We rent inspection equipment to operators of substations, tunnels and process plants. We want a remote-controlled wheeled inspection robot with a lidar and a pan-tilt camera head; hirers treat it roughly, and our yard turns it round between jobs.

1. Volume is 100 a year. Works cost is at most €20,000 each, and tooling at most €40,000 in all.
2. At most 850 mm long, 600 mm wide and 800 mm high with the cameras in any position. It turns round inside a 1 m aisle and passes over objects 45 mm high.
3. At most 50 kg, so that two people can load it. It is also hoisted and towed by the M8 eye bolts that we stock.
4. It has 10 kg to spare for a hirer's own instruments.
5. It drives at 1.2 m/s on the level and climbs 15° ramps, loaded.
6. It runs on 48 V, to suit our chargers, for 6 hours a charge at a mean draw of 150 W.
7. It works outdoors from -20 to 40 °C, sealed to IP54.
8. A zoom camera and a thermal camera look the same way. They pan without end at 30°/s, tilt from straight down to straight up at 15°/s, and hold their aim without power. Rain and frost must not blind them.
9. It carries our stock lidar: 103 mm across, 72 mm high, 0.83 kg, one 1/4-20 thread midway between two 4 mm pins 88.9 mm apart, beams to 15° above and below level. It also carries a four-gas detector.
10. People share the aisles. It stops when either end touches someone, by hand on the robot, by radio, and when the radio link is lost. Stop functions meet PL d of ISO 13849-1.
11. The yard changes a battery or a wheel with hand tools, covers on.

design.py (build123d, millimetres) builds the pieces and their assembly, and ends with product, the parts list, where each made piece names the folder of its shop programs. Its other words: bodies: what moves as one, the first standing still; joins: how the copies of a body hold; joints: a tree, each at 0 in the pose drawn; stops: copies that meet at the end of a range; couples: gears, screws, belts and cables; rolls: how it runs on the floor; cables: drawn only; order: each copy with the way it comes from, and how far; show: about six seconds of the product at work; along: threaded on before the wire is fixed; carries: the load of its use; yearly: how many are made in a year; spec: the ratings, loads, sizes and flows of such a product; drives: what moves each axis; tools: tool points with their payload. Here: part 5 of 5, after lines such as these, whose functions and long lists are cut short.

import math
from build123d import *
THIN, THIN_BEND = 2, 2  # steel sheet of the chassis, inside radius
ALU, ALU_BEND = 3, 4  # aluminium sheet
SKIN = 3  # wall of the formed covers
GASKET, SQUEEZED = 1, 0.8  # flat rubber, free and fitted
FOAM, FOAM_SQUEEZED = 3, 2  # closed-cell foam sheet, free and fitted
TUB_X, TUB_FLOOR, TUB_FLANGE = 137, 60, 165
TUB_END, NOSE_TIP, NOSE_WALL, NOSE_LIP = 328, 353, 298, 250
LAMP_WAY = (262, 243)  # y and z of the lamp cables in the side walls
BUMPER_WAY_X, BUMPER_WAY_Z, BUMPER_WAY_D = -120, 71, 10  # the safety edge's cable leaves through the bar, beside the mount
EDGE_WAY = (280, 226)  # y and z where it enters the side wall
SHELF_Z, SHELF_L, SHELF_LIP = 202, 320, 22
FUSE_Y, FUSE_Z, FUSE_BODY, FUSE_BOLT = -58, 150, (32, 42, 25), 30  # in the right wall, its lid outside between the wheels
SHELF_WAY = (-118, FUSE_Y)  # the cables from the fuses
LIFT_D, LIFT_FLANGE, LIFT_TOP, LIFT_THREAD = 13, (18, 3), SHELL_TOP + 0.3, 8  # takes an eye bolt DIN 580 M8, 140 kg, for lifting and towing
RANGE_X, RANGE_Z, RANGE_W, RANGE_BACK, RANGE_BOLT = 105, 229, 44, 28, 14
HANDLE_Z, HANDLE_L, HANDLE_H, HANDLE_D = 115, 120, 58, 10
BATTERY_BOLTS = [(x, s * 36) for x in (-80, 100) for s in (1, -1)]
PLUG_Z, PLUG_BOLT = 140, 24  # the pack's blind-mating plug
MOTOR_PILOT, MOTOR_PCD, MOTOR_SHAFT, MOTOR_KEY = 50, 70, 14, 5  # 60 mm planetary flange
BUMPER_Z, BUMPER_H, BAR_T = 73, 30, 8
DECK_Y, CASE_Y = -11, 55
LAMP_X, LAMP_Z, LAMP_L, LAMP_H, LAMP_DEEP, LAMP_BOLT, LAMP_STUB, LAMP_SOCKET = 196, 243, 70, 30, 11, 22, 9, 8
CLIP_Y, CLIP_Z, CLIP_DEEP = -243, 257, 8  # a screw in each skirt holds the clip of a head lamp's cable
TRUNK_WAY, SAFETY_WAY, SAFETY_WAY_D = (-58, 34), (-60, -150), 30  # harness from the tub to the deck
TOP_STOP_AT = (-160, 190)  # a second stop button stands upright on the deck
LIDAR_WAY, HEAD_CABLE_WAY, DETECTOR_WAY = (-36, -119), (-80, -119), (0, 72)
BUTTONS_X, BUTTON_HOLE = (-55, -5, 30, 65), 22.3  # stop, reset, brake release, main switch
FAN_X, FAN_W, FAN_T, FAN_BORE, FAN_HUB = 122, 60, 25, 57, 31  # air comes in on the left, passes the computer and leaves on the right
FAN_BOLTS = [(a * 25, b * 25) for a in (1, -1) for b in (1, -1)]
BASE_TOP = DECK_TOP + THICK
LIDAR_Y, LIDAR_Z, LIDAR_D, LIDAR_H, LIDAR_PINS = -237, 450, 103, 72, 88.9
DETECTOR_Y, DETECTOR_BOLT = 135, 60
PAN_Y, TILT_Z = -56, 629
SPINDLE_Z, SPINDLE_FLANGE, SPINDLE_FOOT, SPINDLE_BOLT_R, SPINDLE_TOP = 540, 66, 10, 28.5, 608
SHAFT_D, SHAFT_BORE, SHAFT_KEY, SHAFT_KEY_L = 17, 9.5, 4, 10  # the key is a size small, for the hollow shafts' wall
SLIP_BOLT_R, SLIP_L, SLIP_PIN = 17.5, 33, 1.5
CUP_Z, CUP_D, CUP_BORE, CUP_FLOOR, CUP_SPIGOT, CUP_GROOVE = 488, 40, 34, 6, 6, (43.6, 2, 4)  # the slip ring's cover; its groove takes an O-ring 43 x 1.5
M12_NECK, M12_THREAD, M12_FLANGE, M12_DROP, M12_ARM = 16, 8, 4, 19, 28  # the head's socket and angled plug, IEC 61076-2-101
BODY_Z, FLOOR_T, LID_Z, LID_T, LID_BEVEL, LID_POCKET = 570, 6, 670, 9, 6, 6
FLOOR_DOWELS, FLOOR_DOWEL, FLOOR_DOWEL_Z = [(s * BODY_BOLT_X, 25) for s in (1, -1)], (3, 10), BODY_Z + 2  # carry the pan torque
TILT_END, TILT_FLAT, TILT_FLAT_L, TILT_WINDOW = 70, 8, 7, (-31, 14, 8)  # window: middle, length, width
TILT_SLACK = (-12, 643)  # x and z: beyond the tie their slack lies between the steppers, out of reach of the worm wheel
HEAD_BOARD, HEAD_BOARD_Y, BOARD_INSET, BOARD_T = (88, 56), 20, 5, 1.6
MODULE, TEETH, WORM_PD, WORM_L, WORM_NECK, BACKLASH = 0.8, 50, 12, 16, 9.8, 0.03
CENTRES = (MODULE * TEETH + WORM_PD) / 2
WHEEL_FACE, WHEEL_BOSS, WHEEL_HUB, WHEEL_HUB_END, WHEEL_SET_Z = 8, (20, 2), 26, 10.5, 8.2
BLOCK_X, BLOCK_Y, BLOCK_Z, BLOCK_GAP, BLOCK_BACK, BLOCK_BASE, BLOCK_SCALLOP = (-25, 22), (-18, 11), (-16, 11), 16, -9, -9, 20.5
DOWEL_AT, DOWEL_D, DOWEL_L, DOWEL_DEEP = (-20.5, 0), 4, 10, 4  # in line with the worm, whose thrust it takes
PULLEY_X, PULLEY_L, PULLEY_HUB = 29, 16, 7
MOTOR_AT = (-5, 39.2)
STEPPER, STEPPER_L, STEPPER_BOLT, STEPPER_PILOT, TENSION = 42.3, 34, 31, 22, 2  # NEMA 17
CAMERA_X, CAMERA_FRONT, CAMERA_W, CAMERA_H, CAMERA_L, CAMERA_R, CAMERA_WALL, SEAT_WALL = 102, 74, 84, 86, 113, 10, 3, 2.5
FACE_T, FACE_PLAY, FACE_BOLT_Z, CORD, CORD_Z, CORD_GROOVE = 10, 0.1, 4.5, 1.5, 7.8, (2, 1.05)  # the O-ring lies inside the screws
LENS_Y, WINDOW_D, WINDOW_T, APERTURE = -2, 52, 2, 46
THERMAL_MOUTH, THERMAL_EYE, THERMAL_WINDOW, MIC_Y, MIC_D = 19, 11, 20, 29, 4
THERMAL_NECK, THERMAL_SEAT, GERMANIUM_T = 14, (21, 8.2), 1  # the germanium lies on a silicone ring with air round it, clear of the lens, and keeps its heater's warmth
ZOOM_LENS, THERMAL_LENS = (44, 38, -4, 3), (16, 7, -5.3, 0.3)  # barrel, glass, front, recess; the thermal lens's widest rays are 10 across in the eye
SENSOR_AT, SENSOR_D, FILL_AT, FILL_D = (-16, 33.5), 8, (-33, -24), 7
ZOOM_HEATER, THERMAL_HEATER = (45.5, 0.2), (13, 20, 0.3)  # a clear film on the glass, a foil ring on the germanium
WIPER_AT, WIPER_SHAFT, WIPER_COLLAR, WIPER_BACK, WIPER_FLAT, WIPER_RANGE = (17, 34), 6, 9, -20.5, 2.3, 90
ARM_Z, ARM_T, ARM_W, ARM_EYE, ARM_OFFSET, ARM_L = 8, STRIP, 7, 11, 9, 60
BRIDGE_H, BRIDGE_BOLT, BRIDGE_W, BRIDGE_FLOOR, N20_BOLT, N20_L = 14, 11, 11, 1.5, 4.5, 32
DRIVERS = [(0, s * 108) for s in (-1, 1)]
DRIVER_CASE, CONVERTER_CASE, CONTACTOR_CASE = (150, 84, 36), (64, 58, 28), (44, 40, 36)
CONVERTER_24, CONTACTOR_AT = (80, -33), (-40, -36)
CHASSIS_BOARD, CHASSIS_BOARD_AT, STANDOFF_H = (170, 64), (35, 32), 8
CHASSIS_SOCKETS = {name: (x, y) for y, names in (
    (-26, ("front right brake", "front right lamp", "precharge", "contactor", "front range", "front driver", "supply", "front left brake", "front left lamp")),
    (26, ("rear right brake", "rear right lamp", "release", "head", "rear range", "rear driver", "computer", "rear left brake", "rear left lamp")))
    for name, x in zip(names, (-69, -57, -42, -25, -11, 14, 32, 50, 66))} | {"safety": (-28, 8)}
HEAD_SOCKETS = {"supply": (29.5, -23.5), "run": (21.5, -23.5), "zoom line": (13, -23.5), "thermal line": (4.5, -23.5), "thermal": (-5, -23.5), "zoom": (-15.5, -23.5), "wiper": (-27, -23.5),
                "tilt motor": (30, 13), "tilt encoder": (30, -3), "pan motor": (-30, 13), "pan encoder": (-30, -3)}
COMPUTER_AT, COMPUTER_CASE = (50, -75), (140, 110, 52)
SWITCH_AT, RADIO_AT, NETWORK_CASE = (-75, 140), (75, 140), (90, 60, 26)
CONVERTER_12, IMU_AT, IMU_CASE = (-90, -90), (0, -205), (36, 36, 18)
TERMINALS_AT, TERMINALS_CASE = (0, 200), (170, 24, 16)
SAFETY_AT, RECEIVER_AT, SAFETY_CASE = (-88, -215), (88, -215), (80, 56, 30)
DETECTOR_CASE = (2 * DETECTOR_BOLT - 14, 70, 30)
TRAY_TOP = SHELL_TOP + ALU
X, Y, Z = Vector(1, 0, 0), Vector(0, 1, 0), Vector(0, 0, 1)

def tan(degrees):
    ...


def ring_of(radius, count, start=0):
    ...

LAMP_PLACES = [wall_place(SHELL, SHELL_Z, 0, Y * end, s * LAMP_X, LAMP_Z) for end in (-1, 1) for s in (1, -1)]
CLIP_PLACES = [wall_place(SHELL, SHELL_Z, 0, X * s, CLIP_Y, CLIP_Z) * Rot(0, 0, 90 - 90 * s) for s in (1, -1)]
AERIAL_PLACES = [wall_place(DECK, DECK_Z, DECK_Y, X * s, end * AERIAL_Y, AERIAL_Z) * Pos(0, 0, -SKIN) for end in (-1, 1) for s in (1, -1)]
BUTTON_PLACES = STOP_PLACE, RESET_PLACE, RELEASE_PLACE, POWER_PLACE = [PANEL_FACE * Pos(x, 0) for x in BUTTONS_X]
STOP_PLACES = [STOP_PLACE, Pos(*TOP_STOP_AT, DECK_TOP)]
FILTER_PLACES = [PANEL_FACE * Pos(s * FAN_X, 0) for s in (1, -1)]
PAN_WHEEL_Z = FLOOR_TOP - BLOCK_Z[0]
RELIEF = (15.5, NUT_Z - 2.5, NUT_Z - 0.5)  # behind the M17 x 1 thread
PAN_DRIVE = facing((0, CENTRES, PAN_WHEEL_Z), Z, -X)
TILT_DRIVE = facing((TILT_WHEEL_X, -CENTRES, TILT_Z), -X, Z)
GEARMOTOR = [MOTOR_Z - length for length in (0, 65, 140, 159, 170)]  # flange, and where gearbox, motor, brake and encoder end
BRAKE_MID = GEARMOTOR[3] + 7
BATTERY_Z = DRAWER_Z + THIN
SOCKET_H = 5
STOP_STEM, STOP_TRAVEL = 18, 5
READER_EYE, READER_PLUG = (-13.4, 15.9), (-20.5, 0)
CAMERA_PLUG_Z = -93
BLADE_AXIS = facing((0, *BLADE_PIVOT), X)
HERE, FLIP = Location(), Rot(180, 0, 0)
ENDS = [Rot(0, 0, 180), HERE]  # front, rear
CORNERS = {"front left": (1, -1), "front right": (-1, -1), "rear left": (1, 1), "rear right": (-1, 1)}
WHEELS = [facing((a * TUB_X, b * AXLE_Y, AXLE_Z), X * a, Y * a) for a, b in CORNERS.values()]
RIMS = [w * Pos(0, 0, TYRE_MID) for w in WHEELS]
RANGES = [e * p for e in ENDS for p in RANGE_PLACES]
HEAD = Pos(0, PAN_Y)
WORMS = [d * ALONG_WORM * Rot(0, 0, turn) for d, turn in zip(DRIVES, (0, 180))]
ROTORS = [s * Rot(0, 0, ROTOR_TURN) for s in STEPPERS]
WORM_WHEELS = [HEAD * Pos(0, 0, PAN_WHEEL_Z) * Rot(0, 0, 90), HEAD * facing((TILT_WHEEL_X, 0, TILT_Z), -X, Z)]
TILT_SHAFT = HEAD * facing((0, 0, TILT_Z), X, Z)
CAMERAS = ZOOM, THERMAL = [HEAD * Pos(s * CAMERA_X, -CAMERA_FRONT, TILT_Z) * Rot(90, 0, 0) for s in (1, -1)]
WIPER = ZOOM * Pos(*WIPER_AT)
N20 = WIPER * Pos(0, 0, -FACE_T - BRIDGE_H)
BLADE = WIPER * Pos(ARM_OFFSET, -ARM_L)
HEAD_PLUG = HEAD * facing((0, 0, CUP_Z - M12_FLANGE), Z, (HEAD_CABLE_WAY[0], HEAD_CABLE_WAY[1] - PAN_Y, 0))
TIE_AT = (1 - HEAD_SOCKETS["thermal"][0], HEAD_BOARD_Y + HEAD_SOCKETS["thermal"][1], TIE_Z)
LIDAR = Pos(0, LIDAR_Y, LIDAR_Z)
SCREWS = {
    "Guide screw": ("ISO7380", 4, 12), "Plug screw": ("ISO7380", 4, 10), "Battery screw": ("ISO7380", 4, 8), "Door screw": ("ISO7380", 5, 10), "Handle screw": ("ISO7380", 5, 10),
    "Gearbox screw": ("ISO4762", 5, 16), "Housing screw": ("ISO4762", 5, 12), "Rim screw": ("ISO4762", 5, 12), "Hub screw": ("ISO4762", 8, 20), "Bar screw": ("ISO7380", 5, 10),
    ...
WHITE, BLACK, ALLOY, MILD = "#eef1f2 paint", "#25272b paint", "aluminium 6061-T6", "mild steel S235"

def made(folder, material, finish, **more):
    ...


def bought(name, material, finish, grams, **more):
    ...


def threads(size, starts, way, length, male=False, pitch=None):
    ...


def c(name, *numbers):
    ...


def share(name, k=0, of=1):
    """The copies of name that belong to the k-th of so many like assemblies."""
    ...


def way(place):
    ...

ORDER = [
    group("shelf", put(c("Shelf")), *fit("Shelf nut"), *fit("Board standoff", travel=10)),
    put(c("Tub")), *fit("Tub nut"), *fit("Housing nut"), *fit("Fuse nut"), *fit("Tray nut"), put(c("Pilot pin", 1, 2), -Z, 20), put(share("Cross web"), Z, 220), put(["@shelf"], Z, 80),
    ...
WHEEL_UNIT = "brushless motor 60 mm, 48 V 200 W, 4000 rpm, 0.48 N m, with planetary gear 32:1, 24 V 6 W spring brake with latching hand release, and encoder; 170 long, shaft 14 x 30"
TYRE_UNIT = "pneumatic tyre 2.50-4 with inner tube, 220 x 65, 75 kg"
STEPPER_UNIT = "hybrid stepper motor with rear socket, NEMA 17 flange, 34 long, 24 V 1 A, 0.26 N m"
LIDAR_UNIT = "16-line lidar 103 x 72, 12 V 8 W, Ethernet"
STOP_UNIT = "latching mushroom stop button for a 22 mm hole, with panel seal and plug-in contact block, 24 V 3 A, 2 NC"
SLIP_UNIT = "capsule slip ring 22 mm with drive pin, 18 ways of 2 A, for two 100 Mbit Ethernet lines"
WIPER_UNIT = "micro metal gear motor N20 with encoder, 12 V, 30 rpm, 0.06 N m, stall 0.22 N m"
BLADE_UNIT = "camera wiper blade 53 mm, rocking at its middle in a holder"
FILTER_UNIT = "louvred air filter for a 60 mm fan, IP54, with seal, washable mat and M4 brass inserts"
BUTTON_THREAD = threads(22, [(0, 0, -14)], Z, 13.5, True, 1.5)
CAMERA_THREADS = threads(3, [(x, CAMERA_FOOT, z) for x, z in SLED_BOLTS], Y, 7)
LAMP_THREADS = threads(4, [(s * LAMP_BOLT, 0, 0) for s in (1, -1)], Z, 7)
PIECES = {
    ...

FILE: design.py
    "Head foot": made("head_foot", ALLOY, WHITE), "Pan spindle": made("pan_spindle", "stainless steel 303", "stainless steel", threads=threads(SHAFT_D, [(0, 0, RELIEF[2])], Z, SPINDLE_TOP - RELIEF[2], True, 1)),
    "Pan hub": made("pan_hub", ALLOY, "aluminium"), "Head floor": made("head_floor", ALLOY, WHITE), "Head body": made("head_body", "aluminium 6063-T6", WHITE), "Head lid": made("head_lid", ALLOY, WHITE),
    "Slip ring driver": made("slip_ring_driver", "PA12", "grey plastic"), "Tilt shaft": made("tilt_shaft", "stainless steel 303", "stainless steel"), "Tilt cap": made("tilt_cap", ALLOY, "aluminium"),
    "Worm": made("worm", "steel C45", "polished steel"), "Worm block": made("worm_block", ALLOY, "aluminium"),
    "Motor plate": made("motor_plate", "aluminium 5052-H32", "aluminium"), "Camera hub": made("camera_hub", ALLOY, "aluminium"), "Sled": made("sled", ALLOY, "aluminium"),
    "Zoom housing": made("zoom_housing", "aluminium 6063-T6", WHITE), "Thermal housing": made("thermal_housing", "aluminium 6063-T6", WHITE),
    "Zoom faceplate": made("zoom_faceplate", ALLOY, "#1d1a1b paint"), "Thermal faceplate": made("thermal_faceplate", ALLOY, "#1d1a1b paint"), "Camera back": made("camera_back", ALLOY, WHITE),
    "Hood": made("hood", "PA12", WHITE), "Wiper bridge": made("wiper_bridge", "PA12", "grey plastic"),
    "Wiper shaft": made("wiper_shaft", "stainless steel 303", "stainless steel"), "Wiper arm": made("wiper_arm", "stainless spring steel 301", "stainless steel"),
    "Head board": made("head_board", "FR4", "green plastic"), "Chassis board": made("chassis_board", "FR4", "green plastic"),
    "Pan spacer": made("pan_spacer", "stainless steel 303", "stainless steel"), "Slip ring cover": made("slip_ring_cover", ALLOY, BLACK),
    "Cross web": made("cross_web", MILD, WHITE), "Drawer catch": made("drawer_catch", "stainless spring steel 301", "stainless steel", flexible=True),
    "Service panel": made("service_panel", "aluminium 5052-H32", "#2c2f35 paint"), "Panel frame": made("panel_frame", "aluminium 5052-H32", "aluminium"),
    "Panel gasket": made("panel_gasket", "silicone", "black rubber"), "Window ring": made("window_ring", "silicone", "black rubber"),
    "Lifting lug": made("lifting_lug", MILD, WHITE), "Lifting socket": made("lifting_socket", MILD, WHITE),
    "Spacer sealant": made("spacer_sealant", "cast polyurethane", "black rubber"),
    **{name: {"bought": f"{kind} M{size}x{length}", "finish": "blackened steel" if name == "Clip screw" else "stainless steel"} for name, (kind, size, length) in SCREWS.items()},
    "Shelf nut": {"bought": "CLINCH M4"}, "Tub nut": {"bought": "CLINCH M5"}, "Tray nut": {"bought": "CLINCH M5"}, "Frame nut": {"bought": "CLINCH M5"}, "Nose nut": {"bought": "CLINCH M6"}, "Bracket nut": {"bought": "CLINCH M6"},
    "Housing nut": {"bought": "CLINCH M5"}, "Fuse nut": {"bought": "CLINCH M4"}, "Panel nut": {"bought": "CLINCH M3"}, "Pilot pin": bought("self-clinching pilot pin 5 x 16", "stainless steel 304", "stainless steel", 2.4),
    "Base nut": bought("blind self-clinching nut M5", "stainless steel 304", "stainless steel", 1.6, threads=threads(5, [(0, 0, -0.9)], Z, 5.7)),
    **{f"{name} {part}": {"bought": size} for name in ("Unit", "Detector") for part, size in (("stud", "STUD M3x10"), ("nut", "ISO4032 M3"))},
    "Board standoff": {"bought": f"STANDOFF M3x{STANDOFF_H}"}, "Arm washer": {"bought": "ISO7089 M3"}, "Wiper seal": {"bought": "ORING 4.5x1"}, "Hub seal": {"bought": "ORING 17x1.5"},
    "Block dowel": {"bought": f"ISO2338 {DOWEL_D}x{DOWEL_L}"}, "Floor dowel": {"bought": f"ISO2338 {FLOOR_DOWEL[0]}x{FLOOR_DOWEL[1]}"},
    "Cover seal": bought("O-ring 43 x 1.5, EPDM", "rubber EPDM", "black rubber", 0.3), "Spindle seal": bought("O-ring 63 x 1.5, EPDM", "rubber EPDM", "black rubber", 0.4),
    "Worm shim": bought("bearing shim ring 12 x 16, from a set of 0.3 to 0.7 in steps of 0.02", "steel", "steel", 0.3),
    "Worm wheel": bought("throated worm wheel, module 0.8, 50 teeth, for a right-hand single worm of 12 pitch diameter, bore 17 with keyway and M3 thread", "phosphor bronze", "bronze", 93,
                         threads=threads(3, [(-WHEEL_HUB / 2, 0, WHEEL_SET_Z)], X, (WHEEL_HUB - SHAFT_D) / 2)),
    **{f"{name} spacer": bought(f"aluminium round spacer M5 x {length}, plain, outside 8", "aluminium", "aluminium", round(0.076 * length, 2))
       for name, length in (("Shell", SKIN + FOAM_SQUEEZED), ("Deck", SKIN), ("Door", FOAM_SQUEEZED))},
    "Door handle": bought("bow handle 10 mm, 58 high, 120 between its M5 threads", "aluminium", "aluminium", 45, threads=threads(5, [(s * HANDLE_L / 2, 0, 0) for s in (1, -1)], Z, 10)),
    **{f"{name} bearing {ring}": {"bought": f"BEARING {number}"} for name, number in (("Head", 6903), ("Worm", 688)) for ring in ("inner", "outer")},
    **{f"Wheel bearing {ring}": bought("double-row angular ball bearing 3005-2RS, 25 x 47 x 16", "bearing steel 100Cr6", "ground steel", grams) for ring, grams in (("inner", 38), ("outer", 72))},
    "Lidar screw": bought("socket cap screw 1/4-20 UNC x 3/8", "stainless steel 304", "stainless steel", 5, threads=threads(6.35, [(0, 0, 0)], -Z, 9.5, True, 1.27)),
    "Lock nut": bought("bearing lock nut KM3, M17 x 1", "steel", "steel", 12, threads=threads(SHAFT_D, [(0, 0, 0)], Z, 5, False, 1)),
    "Axle circlip": bought("shaft circlip DIN 471 25 x 1.2, groove 23.9 x 1.3", "spring steel", "blackened steel", 1.9, flexible=True),
    "Tilt circlip": bought("shaft circlip DIN 471 17 x 1, groove 16.2 x 1.1", "spring steel", "blackened steel", 0.8, flexible=True),
    "Housing circlip": bought("bore circlip DIN 472 47 x 1.75, groove 49.5 x 1.85", "spring steel", "blackened steel", 6, flexible=True),
    "Hub key": bought("parallel key DIN 6885 A 6 x 6 x 20", "steel C45", "steel", 5), "Wheel key": bought("parallel key DIN 6885 A 4 x 4 x 10", "steel C45", "steel", 1.2),
    "Axle seal": bought("rotary shaft seal 30 x 40 x 7, type A, nbr", "rubber", "black rubber", 9), "Pan seal": bought("rotary shaft seal 20 x 35 x 7, type A, nbr", "rubber", "black rubber", 10),
    "Tilt seal": bought("rotary shaft seal 17 x 30 x 7, type A, nbr", "rubber", "black rubber", 7), "Face seal": bought("O-ring 92 x 1.5, EPDM", "rubber EPDM", "black rubber", 0.7),
    "Tub grommet": bought("slit push-in sealing grommet with lead-in cone, 12 x 8, for 2 mm sheet and a 4 mm cable", "rubber", "black rubber", 1, flexible=True),
    "Deck grommet": bought("slit push-in sealing grommet with lead-in cone, 20 x 15, for 3 mm sheet and a 6 mm cable", "rubber", "black rubber", 2, flexible=True),
    "Shelf grommet": bought("push-in cable grommet with lead-in cone, 20 x 15, for 2 mm sheet", "rubber", "black rubber", 2, flexible=True),
    "Door grommet": bought("push-in cable grommet with lead-in cone, 25 x 19, for 2 mm sheet", "rubber", "black rubber", 2, flexible=True),
    "Deck seal": bought("self-adhesive closed-cell EPDM foam tape 6 x 4", "foam", "black rubber", 7),
    "Hole plug": bought("blanking screw M8 x 8 with a flat head of 19", "PA6", "black plastic", 0.9, threads=threads(LIFT_THREAD, [(0, 0, 0)], -Z, 8, True)),
    "Cable clip": bought("push-in cable clip for 4 mm, with an M3 brass insert", "PA6", "black plastic", 2, threads=threads(3, [(0, 0, -SKIN)], -Z, CLIP_DEEP)),
    "Cable tie": bought("cable tie 2.5 x 100, cut flush", "PA6", "black plastic", 0.1),
    "Fan": bought("axial fan 60 x 60 x 25 with ribbed corners, 12 V 1.8 W, 38 m3/h", "PBT-GF30", "black plastic", 64),
    "Air filter": bought(FILTER_UNIT, "ABS", "black plastic", 25, threads=threads(4, [(*p, 0) for p in FAN_BOLTS], Z, 9)), "Filter mat": bought(FILTER_UNIT, "felt", "grey plastic", 1),
    "Tyre": bought(TYRE_UNIT, "rubber", "black rubber", 520), "Inner tube": bought(TYRE_UNIT, "butyl rubber", "black rubber", 130, flexible=True),
    "Wheel gearbox": bought(WHEEL_UNIT, "steel", "steel", 900, threads=threads(5, [(*p, GEARMOTOR[0]) for p in ring_of(MOTOR_PCD / 2, 4, 45)], -Z, 12)),
    "Gearbox shaft": bought(WHEEL_UNIT, "steel", "ground steel", 70), "Wheel motor": bought(WHEEL_UNIT, "aluminium", "black paint", 880),
    "Wheel brake": bought(WHEEL_UNIT, "steel", "zinc steel", 200), "Wheel encoder": bought(WHEEL_UNIT, "PA6", "black plastic", 25),
    "Battery": bought("lithium battery pack 48 V 20 Ah in an aluminium case with four M4 bosses and a carrying strap, with protection board, thermistor, enable input and charging socket", "aluminium", "blue paint", 7500,
                      threads=threads(4, [(*p, BATTERY_Z) for p in BATTERY_BOLTS], Z, 8)),
    "Battery plug": bought("floating blind-mating battery connector 60 V 50 A, which takes up 2 mm", "PA6", "black plastic", 45, threads=threads(4, [(THIN - TUB_X, s * PLUG_BOLT, PLUG_Z) for s in (1, -1)], X, 9)),
    "Safety edge": bought("rubber safety edge 30 x 22 with switch strip, 8k2 and two active end returns, 2 mm to switch and 18 in all, 24 V, self-adhesive", "rubber EPDM", "#1b1b1d rubber", 170),
    "Range sensor": bought("time-of-flight range sensor, 90 x 60 degrees, 2 m, 15 frames a second, 24 V 1.5 W, CAN, IP65, with wall seal, M4 inserts and M8 socket", "PC", "black plastic", 35,
                           threads=threads(4, [(s * RANGE_BOLT, 0, 0) for s in (1, -1)], Z, 7)),
    "Safety controller": bought("two-channel safety controller PL d, 24 V 3 W, 15 ms, for stop buttons and 8k2 edges, with monitored reset and four self-testing solid-state outputs of 4 A", "PA6", "yellow plastic", 150),
    "Stop receiver": bought("radio stop receiver PL d, 868 MHz, 24 V 2 W, two channels, with acknowledge and hold-to-run outputs and two SMA sockets", "PA6", "orange plastic", 110),
    "Aerial": bought("self-adhesive dipole aerial 80 x 20, 0.8 to 6 GHz, with coax and SMA plug", "FR4", "black plastic", 5),
    "Motor driver": bought("two-channel brushless driver 48 V, 2 x 10 A peak, CAN, with two 24 V safe-torque-off inputs and an enable input for each direction", "aluminium", "black paint", 420),
    "Head converter": bought("DC-DC converter 48 V to 24 V 5 A", "aluminium", "aluminium", 160),
    "Deck converter": bought("DC-DC converter 48 V to 12 V 10 A", "aluminium", "aluminium", 170),
    "Contactor": bought("DC contactor 60 V 50 A, coil 24 V, with NC mirror contact", "PA6", "black plastic", 150),
    "Fuse block": bought("sealed through-panel fuse block 58 V with clip-on lid, return bar and blade fuses of 30 A, 5 A, 5 A and 2 A", "PA6", "black plastic", 90),
    "Computer": bought("fanless computer 12 V 30 W, for air up to 70 C", "aluminium", "dark grey paint", 800),
    "Network hub": bought("Ethernet hub 12 V 3 W, 8 two-pair ports, of which one powers the radio", "aluminium", "blue paint", 150),
    "Radio": bought("radio link 12 V 6 W with two SMA aerial sockets", "aluminium", "grey paint", 160),
    "Inertial unit": bought("inertial measuring unit, USB", "aluminium", "orange paint", 45),
    "Terminal strip": bought("pluggable terminal strip, 44 ways with keyed plugs on both sides, 60 V 8 A", "PA6", "green plastic", 95),
    "Gas detector": bought("four-gas detector module 12 V 2 W, RS-485", "ABS", "grey plastic", 220),
    "Head lamp": bought("oval LED lamp 24 V 2 W, white, smoked lens, M4 brass inserts, M8 socket", "PC", "#1e1c1c plastic", 22, threads=LAMP_THREADS),
    "Tail lamp": bought("oval LED lamp 24 V 1 W, red, smoked lens, M4 brass inserts, M8 socket", "PC", "#3a1416 plastic", 22, threads=LAMP_THREADS),
    "Stop button": bought(STOP_UNIT, "PA6", "yellow plastic", 42, threads=BUTTON_THREAD), "Stop button head": bought(STOP_UNIT, "PA6", "red plastic", 14),
    "Main switch": bought("latching push switch 22 mm with panel seal, 60 V 5 A", "stainless steel 304", "stainless steel", 40, threads=BUTTON_THREAD),
    **{name: bought("momentary push button 22 mm with panel seal, 24 V 3 A, 1 NO", "stainless steel 304", "stainless steel", 38, threads=BUTTON_THREAD) for name in ("Reset button", "Brake release button")},
    "Button nut": bought("fixing ring M22 x 1.5", "PA6", "grey plastic", 3, threads=threads(22, [(0, 0, 0)], Z, 6, False, 1.5)),
    "Lidar base": bought(LIDAR_UNIT, "aluminium", "#8f8a83 paint", 330, threads=threads(6.35, [(0, 0, 0)], Z, 9, False, 1.27)),
    "Lidar window": bought(LIDAR_UNIT, "PC", "#11171a plastic", 370), "Lidar top": bought(LIDAR_UNIT, "aluminium", "aluminium", 130),
    "Slip ring": bought(SLIP_UNIT, "PA6", "black plastic", 22), "Slip ring rotor": bought(SLIP_UNIT, "PA6", "black plastic", 3),
    "Head socket": bought("sealed circular connector M12 A, 17 pins, panel, front mount M16 x 1.5, 30 V, 1.5 A", "brass", "nickel", 14,
                          threads=threads(M12_NECK, [(0, 0, 0)], Z, M12_THREAD, True, 1.5) + threads(12, [(0, 0, -M12_FLANGE)], Z, 9, False, 1)),
    "Head plug": bought("sealed circular cable plug M12 A, 17 pins, angled, 30 V, 1.5 A", "PA6", "black plastic", 15, threads=threads(12, [(0, 0, 0)], Z, 7, True, 1)),
    "Stepper": bought(STEPPER_UNIT, "laminated steel", "black paint", 216, threads=threads(3, [(a * STEPPER_BOLT / 2, b * STEPPER_BOLT / 2, 0) for a in (1, -1) for b in (1, -1)], -Z, 4.5)),
    "Stepper shaft": bought(STEPPER_UNIT, "stainless steel 303", "ground steel", 6),
    "Worm pulley": bought("timing pulley GT2, 40 teeth, 6 mm belt, bore 8", "aluminium 6061", "aluminium", 15, threads=[t for w in (X, Y) for t in threads(4, [w * 4 + Z * PULLEY_HUB / 2], w, 5)]),
    "Motor pulley": bought("timing pulley GT2, 20 teeth, 6 mm belt, bore 5", "aluminium 6061", "aluminium", 6, threads=[t for w in (X, Y) for t in threads(3, [w * 2.5 + Z * PULLEY_HUB / 2], w, 5.5)]),
    "Belt": bought("timing belt round-tooth 2 mm, 6 wide, endless, 140 long, 70 teeth", "rubber", "black rubber", 1.1, flexible=True),
    "Magnet ring": bought("encoder magnet ring 38 x 26 x 2, two tracks", "ferrite", "dark grey plastic", 4), "Ring reader": bought("absolute magnetic encoder reader 5 V, 17 bit, SSI", "FR4", "green plastic", 3),
    "Zoom camera": bought("30x zoom block camera 12 V 5 W, two-pair Ethernet, with lamp and heater outputs", "aluminium", "#2a2020 paint", 260, threads=CAMERA_THREADS),
    "Thermal camera": bought("thermal camera core 640 x 512 with a 9 mm f/1.4 lens, 12 V 2 W, two-pair Ethernet, with audio input and heater output", "aluminium", "dark grey paint", 170, threads=CAMERA_THREADS),
    "Zoom window": bought("amber-coated window glass 52 x 2", "glass", "#2e1a10 plastic", 11), "Thermal window": bought("coated germanium window 20 x 1", "glass", "#9a9a78 paint", 1.7),
    "Microphone": bought("sealed microphone 4 mm", "aluminium", "dark grey paint", 0.4), "Light sensor": bought("daylight sensor 8 mm in a steel bezel", "stainless steel 304", "stainless steel", 4),
    "Fill lamp": bought("sealed white LED lamp 7 mm, 12 V 0.5 W", "PC", "white plastic", 1),
    "Window heater": bought("clear self-adhesive ITO film heater 45 mm, 12 V 2 W, with thermostat and thermal fuse", "PET", "clear", 0.5),
    "Thermal heater": bought("self-adhesive foil ring heater 20 x 13, 12 V 1 W, with thermostat and thermal fuse", "polyimide", "orange plastic", 0.2),
    "Desiccant": bought("self-adhesive sachet of silica gel, 10 g", "fabric", "white plastic", 11),
    "Wiper motor": bought(WIPER_UNIT, "steel", "zinc steel", 11, threads=threads(1.6, [(s * N20_BOLT, 0, 0) for s in (1, -1)], -Z, 2)), "Wiper motor shaft": bought(WIPER_UNIT, "steel", "steel", 1),
    "Blade holder": bought(BLADE_UNIT, "aluminium", "black paint", 1.4, threads=threads(3, [(0, 0, ARM_Z)], -Z, 3.5)),
    "Wiper blade": bought(BLADE_UNIT, "silicone", "black rubber", 0.8),  # a silicone lip on a steel back
}

STOPS = ("stop button", "top stop button")
BODIES = {
    "chassis": c("Tub"),
    **{f"{name} wheel": [f"{part}-{k + 1}" for part in ("Gearbox shaft", "Axle", "Wheel bearing inner", "Axle circlip", "Hub key", "Inner rim", "Outer rim", "Tyre", "Inner tube", "Hub cap", "Hub screw")]
       + share("Rim screw", k, 4) for k, name in enumerate(CORNERS)},
    "head": [f"{part}-1" for part in ("Slip ring rotor", "Slip ring driver", "Pan hub", "Pan seal", "Head floor", "Floor gasket", "Head body", "Lid gasket", "Head lid", "Head board", "Cable tie")]
    + [f"{part}-{n}" for part in ("Worm block", "Motor plate", "Stepper", "Belt", "Ring reader", "Tilt cap", "Tilt seal") for n in (1, 2)]
    + c("Head bearing outer", 1, 2, 3, 4) + c("Worm bearing outer", 1, 2, 3, 4) + share("Worm shim") + share("Block dowel") + share("Floor dowel")
    + [copy for name in ("Driver", "Pan hub", "Plate", "Stepper", "Reader", "Pan block", "Tilt block", "Floor", "Tilt cap", "Head board", "Lid") for copy in share(f"{name} screw")],
    **{f"{axis} worm": [f"{part}-{n}" for part in ("Worm", "Worm pulley")] + share("Worm pulley screw", n - 1, 2) + c("Worm bearing inner", 2 * n - 1, 2 * n) for n, axis in ((1, "pan"), (2, "tilt"))},
    **{f"{axis} rotor": [f"{part}-{n}" for part in ("Stepper shaft", "Motor pulley")] + share("Motor pulley screw", n - 1, 2) for n, axis in ((1, "pan"), (2, "tilt"))},
    "cameras": [f"{part}-1" for part in ("Tilt shaft", "Zoom housing", "Thermal housing", "Zoom camera", "Thermal camera", "Zoom faceplate", "Thermal faceplate", "Zoom window", "Thermal window",
                                         "Window ring", "Window heater", "Thermal heater", "Microphone", "Light sensor", "Fill lamp", "Wiper bridge", "Wiper motor")]
    + [f"{part}-2" for part in ("Wheel key", "Worm wheel", "Wheel set screw", "Magnet ring")] + [f"{part}-{n}" for part in ("Tilt circlip", "Camera hub", "Hub seal", "Sled", "Camera back", "Hood", "Desiccant") for n in (1, 2)]
    + c("Head bearing inner", 3, 4) + share("Face seal") + [copy for name in ("Camera hub", "Hub set", "Sled", "Face", "Hood", "Bridge", "Wiper motor") for copy in share(f"{name} screw")],
    **{name: c("Stop button head", n) for n, name in enumerate(STOPS, 1)},
    "wiper": [f"{part}-1" for part in ("Wiper motor shaft", "Wiper shaft", "Wiper set screw", "Wiper seal", "Wiper arm", "Arm washer", "Arm screw", "Blade holder", "Blade screw")],
    "blade": c("Wiper blade"),
}


def joined(copies, to, how):
    return [[copy, to, how] for copy in copies]


# The head's shafts are drawn at the bearings' own size: their seats are j5, a light push fit, and shoulders, clips, the spacer and the lock nut locate the rings
JOINS = [
    *joined(c("Nose", 1, 2) + c("Shelf") + share("Cross web"), "Tub-1", "weld"), ["Drawer-1", "Door-1", "weld"], ["Bracket-1", "Base plate-1", "weld"], *joined(share("Mount rail"), "Base plate-1", "weld"),  # MIG: the noses watertight and ground flush under the gasket, the rest stitched
    *joined(share("Shelf nut"), "Shelf-1", "press"), *joined(share("Unit stud") + c("Pilot pin", 3, 4), "Tray-1", "press"), ["Door grommet-1", "Door-1", "snap"], ["Tub gasket-1", "Tub-1", "glue"],
    *joined(c("Door gasket") + share("Door spacer"), "Door-1", "glue"),
    *[[f"Spacer sealant-{n}", to, "glue"] for n, spacer in enumerate(share("Deck spacer"), 1) for to in (spacer, "Deck-1")],
    ["Panel frame-1", "Deck-1", "glue"], ["Panel gasket-1", "Service panel-1", "glue"], *joined(share("Panel nut"), "Panel frame-1", "press"), *joined(share("Detector stud") + c("Base nut"), "Base plate-1", "press"),
    *joined(share("Tub nut") + share("Housing nut") + share("Fuse nut") + share("Tray nut") + c("Pilot pin", 1, 2), "Tub-1", "press"), *joined(share("Frame nut"), "Deck frame-1", "press"), *joined(share("Bracket nut"), "Bracket-1", "press"),
    *joined(share("Board standoff"), "Shelf-1", "press"), *joined(share("Tub grommet"), "Tub-1", "snap"), *joined(c("Aerial", 1, 2, 3, 4), "Deck-1", "glue"),
    *joined(share("Deck grommet"), "Deck-1", "snap"), ["Shelf grommet-1", "Shelf-1", "snap"], ["Deck seal-1", "Shell-1", "glue"],
    *[join for n in (1, 2) for join in (
        *joined(share("Nose nut", n - 1, 2), f"Nose-{n}", "press"), [f"Lifting lug-{n}", f"Nose-{n}", "weld"], [f"Lifting socket-{n}", f"Lifting lug-{n}", "weld"], [f"Safety edge-{n}", f"Bumper bar-{n}", "glue"],
        *joined(share("Bumper cap", n - 1, 2), f"Safety edge-{n}", "glue"), [f"Magnet ring-{n}", f"Worm wheel-{n}", "glue"], [f"Desiccant-{n}", f"Camera back-{n}", "glue"],
        [f"Head bearing inner-{n}", "Pan spindle-1", "press"], [f"Head bearing outer-{n}", "Pan hub-1", "press"],
        [f"Head bearing inner-{n + 2}", "Tilt shaft-1", "press"], [f"Head bearing outer-{n + 2}", f"Tilt cap-{n}", "press"],
        [f"Tilt seal-{n}", f"Tilt cap-{n}", "press"], [f"Tilt circlip-{n}", "Tilt shaft-1", "snap"],
        *joined(c("Worm bearing inner", 2 * n - 1, 2 * n), f"Worm-{n}", "press"))],
    *[join for n in (1, 2, 3, 4) for join in (
        [f"Wheel bearing inner-{n}", f"Axle-{n}", "press"], [f"Wheel bearing outer-{n}", f"Bearing housing-{n}", "press"],
        [f"Axle circlip-{n}", f"Axle-{n}", "snap"], [f"Housing circlip-{n}", f"Bearing housing-{n}", "snap"], [f"Axle seal-{n}", f"Bearing housing-{n}", "press"])],
    ["Pan seal-1", "Pan hub-1", "press"], ["Block dowel-1", "Head floor-1", "press"], *joined(c("Block dowel", 2) + share("Floor dowel"), "Head body-1", "press"),
    *joined(c("Floor gasket") + c("Lid gasket"), "Head body-1", "glue"),
    *joined(c("Zoom window") + c("Light sensor") + c("Fill lamp"), "Zoom faceplate-1", "glue"), ["Window heater-1", "Zoom window-1", "glue"],
    *joined(c("Window ring") + c("Microphone"), "Thermal faceplate-1", "glue"), *joined(c("Window ring") + c("Thermal heater"), "Thermal window-1", "glue"),
]


def hinge(name, on, moves, place, axis=None, **more):
    return {"name": name, "type": "hinge", "on": on, "moves": moves, "at": list(place.position), "axis": list(way(place) if axis is None else axis), **more}


def lead(d, colour, points, frame=HERE, body="chassis", then=None):
    """A sheathed cable or a wire along a line of points, its corners rounded; from the corner then[0] on it is fast to the body then[1]."""
    spots = [(frame * Pos(*p)).position for p in points]
    ways = [(b - a).normalized() for a, b in zip(spots, spots[1:])]
    through = [(body, spots[0], ways[0])]
    for k, (corner, a, b) in enumerate(zip(spots[1:], ways, ways[1:]), 1):
        back = 3.1 * d * tan(a.get_angle(b) / 2)
        on = then[1] if then and k >= then[0] else body
        through += [(on, corner - a * back, a), (on, corner + b * back, b)]
    through.append((through[-1][0], spots[-1], ways[-1]))
    return {"d": d, "finish": f"{colour} plastic", "through": [[on, list(p), list(w)] for on, p, w in through]}


def ribbon(count, d, points, *more):
    """Wires that run side by side."""
    spots = [Vector(*p) for p in points]
    ways = [(b - a).normalized() for a, b in zip(spots, spots[1:])]
    side = ways[0].cross(ways[1] if len(ways) > 1 else X).normalized()
    shifts = [side]
    for a, b in zip(ways, ways[1:]):
        shifts.append(side - a * (side.dot(a + b) / a.dot(a + b)))
        side = shifts[-1] - b * shifts[-1].dot(b)
    return [lead(d, colour, [tuple(p + s * (k - (count - 1) / 2) * d) for p, s in zip(spots, shifts + [side])], *more) for k, colour in enumerate(("red", "black", "green", "blue", "yellow", "white")[:count])]


def socket(at, case, floor, x=0, y=0):
    return at[0] + x, at[1] + y, floor + case[2] + SOCKET_H


def arch(start, level, end, *via):
    """Up from one socket, along at one height, and down into the other."""
    return [start, (*start[:2], level), *[(*p, level) for p in via], (*end[:2], level), end]


def trunk(low, under, spot, over, high, *via, through=TRUNK_WAY):
    """From the tub through the tray to a plug on the deck."""
    x, y = through[0] + spot[0], through[1] + spot[1]
    return [low, (*low[:2], under), (x, y, under), (x, y, over), *[(*p, over) for p in via], *high]


def drop(end, level):
    return [(*end[:2], level), end]


def fuse(x, y=0):
    return SHELF_WAY[0] + x, SHELF_WAY[1] + y, FUSE_Z + FUSE_BODY[1] / 2


def contactor(x, y=0):
    return socket(CONTACTOR_AT, CONTACTOR_CASE, SHELF_Z, x, y)


def driver(k, x):
    return socket(DRIVERS[k], DRIVER_CASE, SHELF_Z, x)


def rail_24(x):
    return socket(CONVERTER_24, CONVERTER_CASE, SHELF_Z, x)


def rail_12(x):
    return socket(CONVERTER_12, CONVERTER_CASE, TRAY_TOP, x)


def computer(x, y=0):
    return socket(COMPUTER_AT, COMPUTER_CASE, TRAY_TOP, x, y)


def hub(x):
    return socket(SWITCH_AT, NETWORK_CASE, TRAY_TOP, x)


def radio(x):
    return socket(RADIO_AT, NETWORK_CASE, TRAY_TOP, x)


def safety(x):
    return socket(SAFETY_AT, SAFETY_CASE, TRAY_TOP, x)


def receiver(x):
    return socket(RECEIVER_AT, SAFETY_CASE, TRAY_TOP, x)


def terminal(x, y=-3):
    """The front row takes the plugs from tub and tray; the rear row, at y = 3, those from the top."""
    return socket(TERMINALS_AT, TERMINALS_CASE, TRAY_TOP, x, y)


def chassis_socket(name, x=0):
    return CHASSIS_BOARD_AT[0] + CHASSIS_SOCKETS[name][0] + x, CHASSIS_BOARD_AT[1] + CHASSIS_SOCKETS[name][1], SHELF_Z - THIN + STANDOFF_H + BOARD_T


def head_socket(name):
    return -HEAD_SOCKETS[name][0], HEAD_BOARD_Y + HEAD_SOCKETS[name][1], LID_Z - BOARD_T


def spot(place, *shift):
    return tuple((place * Pos(*shift)).position)


def panel_loop(place, depth, x):
    """A loop that lets the service panel come 140 out while it is plugged in."""
    turn = spot(place, 0, 0, -84)
    return [spot(place, 0, 0, -depth), turn, (*turn[:2], 368), *drop(terminal(x, 3), 368)]


def deck_lead(colour, start, hole, x):
    """From a unit on the deck through its grommet to the terminal strip, with a loop that lets the top lift while it is plugged in."""
    loop = [(hole[0], y, z) for y, z in ((-12, 363), (-12, 290), (38, 290), (38, 363))] if hole[1] < 0 else []
    return lead(6, colour, [*start, (*hole, 363), *loop, (hole[0], 105, 363), (x, 150, 384), *drop(terminal(x, 3), 384)])


def coax(place, y, port):
    """From an aerial round a loop of slack to its socket."""
    x, start, z = spot(place, 0, 0, -24)
    return lead(3, "black", [spot(place, 0, 0, -5), (x, start, z), (x, y, z), (x, y, 375), *drop(port, 375)])


def lamp_lead(place, corner):
    """Plugged into the lamp under the shell; a head lamp's lead makes a loop through its clip."""
    (a, b), port = CORNERS[corner], chassis_socket(f"{corner} lamp")
    x, y, clip = a * LAMP_X, b * LAMP_WAY[0], a * spot(CLIP_PLACES[0], 0, LAMP_Z - CLIP_Z, -SKIN - CLIP_DEEP / 2)[0]
    loop = [(x, y - 45), (clip, y - 15), (clip, CLIP_Y + 25), (x, CLIP_Y + 25)] if b < 0 else []
    return lead(4, "grey", [spot(place, 0, 0, -SKIN - LAMP_SOCKET), *[(*p, LAMP_Z) for p in (*loop, (x, y), (port[0], y))], (port[0], b * 180, 250), *drop(port, 250)])


def brake_lead(place, corner):
    port = chassis_socket(f"{corner} brake")
    return lead(4, "black", arch(port, 256, spot(place, 0, 28, BRAKE_MID), (port[0], CORNERS[corner][1] * 160)))


def edge_lead(k):
    """From the back of the bar up the nose's side, into the tub, and through the tray to the safety controller."""
    y, x = TUB_END + 6, SAFETY_WAY[0] + 5 - 10 * k
    line = [(BUMPER_WAY_X, NOSE_TIP + BAR_T, BUMPER_WAY_Z), (BUMPER_WAY_X, y, BUMPER_WAY_Z), (-TUB_X - 6, y, 94), (-TUB_X - 6, y, 150),
            (-TUB_X - 17, *EDGE_WAY), (-118, *EDGE_WAY), (-118, 200, EDGE_WAY[1]), (-100, 165, 259)]
    return lead(4, "black", [*[spot(ENDS[k], *p) for p in line], (x, SAFETY_WAY[1], 259), (x, SAFETY_WAY[1], 335), *drop(safety(22 - 10 * k), 335)])


def range_lead(place):
    """The leads of each end's two sensors share one plug."""
    x, y, z = spot(place, 0, 0, -THIN - LAMP_SOCKET)
    port = chassis_socket("front range" if y < 0 else "rear range", math.copysign(2, x))
    return lead(4, "violet", [(x, y, z), (x, math.copysign(200, y), z), (x, math.copysign(165, y), 250), *drop(port, 250)])

def slip_ring_lead(k, name):
    """The twisted wires of one of the rotor's four plugs, each of which passes the spindle's bore."""
    u = 1.3 * (k - 1.5)
    return lead(1.2, ("red", "yellow", "blue", "green")[k], [(-0.7 * u, 0.7 * u, SPINDLE_Z + 10), (-0.7 * u, 0.7 * u, 615.3), (-33 - 0.85 * u, 0.7 * u - 17, 615.3), (-43 - u, -50, 615.3),
                                                             (-43 - u, -50, 656.5 - u), (-43 - u, head_socket(name)[1], 656.5 - u), *drop(head_socket(name), 656.5 - u)], HEAD, "head")


def tilt_lead(k, name, side, *end):
    """Six wires: down through the tie, the slack for the tilt and for lifting the lid, then the tilt shaft's window and bore, which the board's small plug passes."""
    port, x, z = head_socket(name), TILT_WINDOW[0] + 3 * (k - 1), TILT_Z + 1.5 * (k - 1)
    y, tied, (rise, sag), high, low = port[1], TIE_AT[0] + k - 1, (u - k for u in TILT_SLACK), 660.5 - k, 653 - k
    free = [port, *([(port[0], y, high), (tied, y, high)] if k else []), (tied, y, sag), (rise, y, sag), (rise, y, low), (x, y, low), (x, y, 646)]
    return ribbon(6, 0.7, [*free, (x, 0, 640), (x, 0, z), (side * (TILT_END + 5), 0, z), *end], HEAD, "head", (len(free), "cameras"))


def face_lead(camera, start, x, y):
    """From a part on the faceplate to the camera's socket."""
    z = CAMERA_PLUG_Z - 2.5
    return ribbon(2, 1, [start, (*start[:2], z), *([(x, start[1], z)] if abs(x - start[0]) > 12 else []), (x, y, z)], camera, "cameras")


def heater_lead(camera, x, z, jog, side):
    """From a heater's tail along the lens to the camera's socket."""
    return ribbon(2, 0.5, [(side * u, LENS_Y, v) for u, v in ((x, z), (x, jog), (29.5, jog), (29.5, CAMERA_PLUG_Z))], camera, "cameras")


DETECTOR_PLUG_Z = BASE_TOP + DETECTOR_CASE[2] + 3.2
WIPER_PLUG = spot(HEAD.inverse() * N20, 0, 0, -N20_L)
ENABLE_AT = (SHELF_WAY[0] + 5, SHELF_WAY[1] + 2)

# Supply
# 48 V from the battery (20 Ah, switched on by the main switch at its enable input), 6 mm2, to the fuse block and its return bar:
#   30 A through the contactor to the two drivers (4 mm2), which are set to draw 14 A each at most; each feeds two wheel motors (10 A peak) and reads their Hall sensors and encoders, by one cable a motor
#   5 A to the 24 V 5 A converter and the chassis board, whose four fuses reset themselves: 3 A for the safety controller and what it feeds (the contactor's coil, four brakes of 0.25 A
#     on leads of their own, and through 1.5 A the head's steppers); 1.1 A for four lamps and four range sensors; 1.5 A for the rest of the head
#   5 A to the 12 V 10 A converter: computer (inertial unit), hub (radio), and through the terminal strip the lidar, the gas detector and the fan
#   2 A to the chassis board's precharge relay, which fills the drivers through 47 ohm; the contactor closes once they have 90 % of the pack's voltage
# Stop circuit: the safety controller reads both contacts of the two stop buttons, both channels of the radio stop (which also trips when the link is lost) and both safety edges, and tests
#   its own outputs. SAFE A feeds the contactor's coil, one safe-torque-off input of each driver, the brakes and the head's steppers; SAFE B the other input and the brakes' relay.
#   After a stop button, only pressing and releasing the reset button brings them back, and only while the contactor's mirror contact shows it open. After an edge or a radio stop the
#   operator acknowledges by radio; while an edge is still pressed, the outputs come back only as long as he holds the run key, and the drivers are enabled only for the direction away from it.
#   The brake release button opens the brakes while it is held; with a flat battery their levers do.
# Speed: the drivers allow more than 0.15 m/s only after 0.11 m of straight run, and while the lidar shows 1.5 m clear and that end's range sensors show free, unbroken floor from 0.11 to
#   0.8 m ahead of the bumper; from 1.4 m/s the robot stops in 0.3 m. A drop in the floor stops it at any speed. At 0.15 m/s an edge gives 2 mm to switch, 7 mm in the 45 ms that controller
#   and brakes take (their coils discharge into a 33 V clamp), and 1.4 mm of skid: 10 of its 18.
# Radio: each side's aerial covers its own half of the horizon; the rear pair is the link's, the front pair the stop receiver's.
# Service: four screws free the top, which lifts on its leads' loops and bares the tray and the chassis board; four more free the tray, whose leads all unplug, and bare drivers and contactor.
# Data: CAN joins chassis board, drivers, range sensors and computer; the terminal strip passes two pairs each from lidar and cameras to the hub, and RS-485 from head and gas detector to the computer.
# The head takes 14 ways of its plug and slip ring: 24 V and its return, SAFE A and its return, RS-485, and four pairs.
# Head board: a driver for each stepper (1 A), 5 V for the three encoders, a bridge for the wiper motor, which finds its park stop at half its stall current after each start,
#   and 12 V 2 A for it and the cameras, which work the lamp, window heaters, daylight sensor and microphone.
CABLES = [
    *[lead(5, colour, [(SHELF_WAY[0], y, PLUG_Z + z) for y in (-18, FUSE_Y + FUSE_BODY[0] / 2)]) for colour, z in (("red", 5), ("black", -5))],
    lead(5, "red", arch(fuse(0), 262, contactor(-15))),
    *[lead(4, "red", arch(contactor(-6, y), 262, driver(k, -10))) for k, y in ((0, -3), (1, 3))],
    *[lead(4, "black", arch(fuse(-4.2, y), 268, driver(k, -45), (fuse(-4.2)[0], DRIVERS[k][1]))) for k, y in ((0, -2.4), (1, 2.4))],
    *[lead(7, "orange", arch(driver((b + 1) // 2, a * 62), 266, spot(w, 0, 39, GEARMOTOR[2] + 15))) for (a, b), w in zip(CORNERS.values(), WHEELS)],
    *[brake_lead(*pair) for pair in zip(WHEELS, CORNERS)], *[lamp_lead(*pair) for pair in zip(LAMP_PLACES, CORNERS)], *map(edge_lead, (0, 1)), *map(range_lead, RANGES),
    lead(4, "grey", arch(fuse(0, -4.8), 268, rail_24(28), (-60, -60))), lead(4, "grey", arch(rail_24(-13), 250, chassis_socket("supply"))),
    lead(1.5, "red", arch(fuse(4, -1.5), 244, chassis_socket("precharge", -4), (-60, -20))), lead(1.5, "orange", arch(chassis_socket("precharge", 4), 266, contactor(0))),
    *ribbon(4, 1.2, arch(chassis_socket("contactor"), 260, contactor(12))),
    *[lead(4, "yellow", arch(chassis_socket(name), 256, driver(k, 40))) for k, name in enumerate(("front driver", "rear driver"))],
    lead(4, "grey", trunk(fuse(0, 4.8), 252, (-2, -7), 335, drop(rail_12(18), 335))),
    lead(4, "grey", trunk(chassis_socket("head"), 238, (0, 1), 330, drop(terminal(-74), 330), (-74, 100))),
    lead(4, "violet", trunk(chassis_socket("computer"), 244, (6, -3), 355, drop(computer(-60), 355))),
    lead(4, "yellow", trunk(chassis_socket("release"), 232, (2, 8), 319, drop(terminal(30), 319), (-10, 90), (-10, 160))),
    lead(5, "yellow", trunk(chassis_socket("safety"), 253, (0, 6), 342, drop(safety(32), 342), through=SAFETY_WAY)),
    lead(5, "yellow", arch(terminal(-47), 346, safety(-10), (-96, 100))), lead(4, "yellow", arch(receiver(-30), 330, safety(0))),
    lead(4, "yellow", [spot(STOP_PLACES[1], 0, 0, -44), (*TOP_STOP_AT, 322), (TOP_STOP_AT[0], 100, 322), (TOP_STOP_AT[0], 100, 368), *drop(terminal(-62, 3), 368)]),
    *map(coax, AERIAL_PLACES, (-165, -165, 90, 90), (receiver(30), receiver(15), radio(35), radio(20))),
    *ribbon(2, 1.5, [(ENABLE_AT[0], 0, PLUG_Z + 12), (ENABLE_AT[0], 0, 185), *trunk((*ENABLE_AT, 185), 226, (-7, 2), 314, drop(terminal(52), 314), (-60, 80), (0, 110))]),
    lead(4, "grey", arch(rail_12(26), 350, computer(-40))), lead(4, "grey", arch(rail_12(4), 342, terminal(-66), (-82, 140))), lead(4, "grey", arch(rail_12(-22), 340, hub(-37), (-102, 30), (-102, 90))),
    lead(5, "blue", arch(hub(38), 332, radio(-30))), lead(5, "blue", arch(computer(10), 354, hub(-24), (60, 100), (-60, 115))),
    lead(4, "black", arch(socket(IMU_AT, IMU_CASE, TRAY_TOP, 10), 355, computer(40), (90, -120))),
    *[lead(4, "blue", arch(hub(9 + 10 * k), 340, terminal(9 * k - 34))) for k in range(3)], lead(4, "violet", arch(terminal(22), 360, computer(55), (22, 160))),
    deck_lead("black", [spot(LIDAR, 0, LIDAR_D / 2 + 8, 10), (0, -160, LIDAR_Z + 10), (*LIDAR_WAY, 440)], LIDAR_WAY, -11),
    deck_lead("black", [spot(HEAD_PLUG, M12_ARM, 0, -M12_DROP), (*HEAD_CABLE_WAY, HEAD_PLUG.position.Z - M12_DROP)], HEAD_CABLE_WAY, -79),
    deck_lead("grey", [(DETECTOR_WAY[0], y, DETECTOR_PLUG_Z) for y in (DETECTOR_Y - 6, DETECTOR_WAY[1])], DETECTOR_WAY, 14),
    *[lead(4, "yellow", panel_loop(place, 44, x + 8)) for place, x in zip(BUTTON_PLACES, BUTTONS_X)], lead(3, "black", panel_loop(FILTER_PLACES[0], ALU + FAN_T, 80)),
    lead(4, "grey", [(0, 0, SPINDLE_Z - SLIP_L), (0, 0, CUP_Z + M12_THREAD)], HEAD),
    *[slip_ring_lead(*pair) for pair in enumerate(("supply", "run", "zoom line", "thermal line"))],
    *ribbon(4, 1, [spot(PAN_DRIVE, x, MOTOR_AT[0], z) for x, z in ((BLOCK_X[1] - STEPPER_L - 3, MOTOR_AT[1]), (-31, MOTOR_AT[1]), (-31, 0), (-42, 0), (-42, 62))]
            + drop(head_socket("pan motor"), PAN_WHEEL_Z + 62), HEAD, "head"),
    *ribbon(4, 0.7, [*drop(spot(PAN_DRIVE, *READER_PLUG, BLOCK_Z[1] + 4), 614)[::-1], (20.5, 50, 614), (20.5, 50, 650), *drop(head_socket("pan encoder"), 650)], HEAD, "head"),
    *ribbon(4, 1, [*drop(spot(TILT_DRIVE, BLOCK_X[1] - STEPPER_L - 3, *MOTOR_AT), 603)[::-1], (-32, -31, 603), (-32, -31, 649), (-40, -14, 649), (-40, 24, 649), *drop(head_socket("tilt motor"), 649)], HEAD, "head"),
    *ribbon(4, 0.7, [spot(TILT_DRIVE, *READER_PLUG, BLOCK_Z[1] + 4), (9.5, -CENTRES, 608.5), (9.5, -45, 608.5), (-34, -45, 608.5), (-34, -45, 652), (-40, -14, 652), (-40, 8, 652),
                     *drop(head_socket("tilt encoder"), 652)], HEAD, "head"),
    *[wire for k, (name, s) in enumerate((("thermal", -1), ("zoom", 1))) for wire in tilt_lead(k, name, s, (s * (TILT_END + 5), -CAMERA_FRONT - CAMERA_PLUG_Z, TILT_Z + 1.5 * (k - 1)))],
    *tilt_lead(2, "wiper", 1, (TILT_END + 5, 0, 666.5), (WIPER_PLUG[0], 0, 666.5), (WIPER_PLUG[0], -8, WIPER_PLUG[2]), WIPER_PLUG),
    *face_lead(ZOOM, (*SENSOR_AT, -15), -29, 7), *face_lead(ZOOM, (*FILL_AT, -15), -28, -7), *face_lead(THERMAL, (0, MIC_Y, -FACE_T - 1), 27, 7),
    *heater_lead(ZOOM, (APERTURE + ZOOM_LENS[0]) / 4, -WINDOW_T - ZOOM_HEATER[1], -FACE_T - 2, -1),
    *heater_lead(THERMAL, THERMAL_WINDOW / 2 - 1, THERMAL_SEAT[1] - FACE_T - GASKET - GERMANIUM_T - THERMAL_HEATER[2], -FACE_T - 6, 1),
]
AXES = ((1, "pan"), (2, "tilt"))
product = {
    "name": "Wheeled inspection robot with lidar and pan-tilt cameras",
    "yearly": 100,
    "pieces": PIECES,
    "bodies": BODIES,
    "joins": JOINS,
    "joints": [  # the lidar's scanning axis stays inside the bought unit
        *[hinge(f"{name} wheel", "chassis", f"{name} wheel", place, X) for name, place in zip(CORNERS, RIMS)],
        hinge("pan", "chassis", "head", WORM_WHEELS[0]),
        hinge("tilt", "head", "cameras", TILT_SHAFT, -X, range=[-90, 90]),
        *[hinge(f"{axis} worm", "head", f"{axis} worm", WORMS[n - 1]) for n, axis in AXES],
        *[hinge(f"{axis} rotor", "head", f"{axis} rotor", ROTORS[n - 1]) for n, axis in AXES],
        hinge("wiper", "cameras", "wiper", WIPER, Y, range=[0, WIPER_RANGE]),
        hinge("blade", "wiper", "blade", BLADE * BLADE_AXIS, range=[-1, 1], slack=True),
        *[{**hinge(name, "chassis", name, place, -way(place), range=[0, STOP_TRAVEL]), "type": "slide"} for name, place in zip(STOPS, STOP_PLACES)],  # latch and spring are the unit's own
    ],
    "stops": [{"joint": "wiper", "at": at, "between": ["Wiper set screw-1", "Wiper bridge-1"]} for at in (0, WIPER_RANGE)],
    "couples": [
        *[{"follows": f"{axis} worm", "drive": axis, "ratio": sign * TEETH, "between": [f"Worm-{n}", f"Worm wheel-{n}"]} for (n, axis), sign in zip(AXES, (1, -1))],
        *[{"follows": f"{axis} rotor", "drive": f"{axis} worm", "between": [f"Motor pulley-{n}", f"Worm pulley-{n}"], "belt": f"Belt-{n}"} for n, axis in AXES],
    ],
    "drives": [
        *[{"joint": f"{name} wheel", "by": [f"Wheel gearbox-{k + 1}", f"Gearbox shaft-{k + 1}"], "rated": 14, "peak": 25, "speed": 720, "brake": True} for k, name in enumerate(CORNERS)],
        *[{"joint": axis, "by": [f"Stepper-{n}", f"Stepper shaft-{n}"], "rated": 3, "peak": 5, "speed": speed, "brake": True} for (n, axis), speed in zip(AXES, (36, 18))],
        {"joint": "wiper", "by": ["Wiper motor-1", "Wiper motor shaft-1"], "rated": 0.06, "peak": 0.2, "speed": 120},
    ],
    "rolls": {"along": [0, -1, 0], "wheels": [[f"{name} wheel", f"Tyre-{k + 1}"] for k, name in enumerate(CORNERS)]},
    "tools": [{"on": "Base plate-1", "at": [0, DECK_Y, BASE_TOP], "payload_kg": 10}],
    "carries": [{"on": ["Base plate-1"], "newtons": 100}],
    "order": ORDER,
    "cables": CABLES,
    "show": [
        {"move": {"roll": 400, "pan": 45}, "seconds": 1.5}, {"move": {"tilt": 25, "wiper": WIPER_RANGE}, "seconds": 1.5},
        {"move": {"pan": -45, "tilt": -20, "wiper": 0}, "seconds": 2.5}, {"move": {"pan": 0, "tilt": 0, "roll": 0}, "seconds": 1.5},
    ],
    "spec": {"grams": 50000, "volts": 48, "watts": 150, "run_hours": 6, "ip": 54, "hot": {"Window heater-1": 30, "Thermal heater-1": 30}},
}
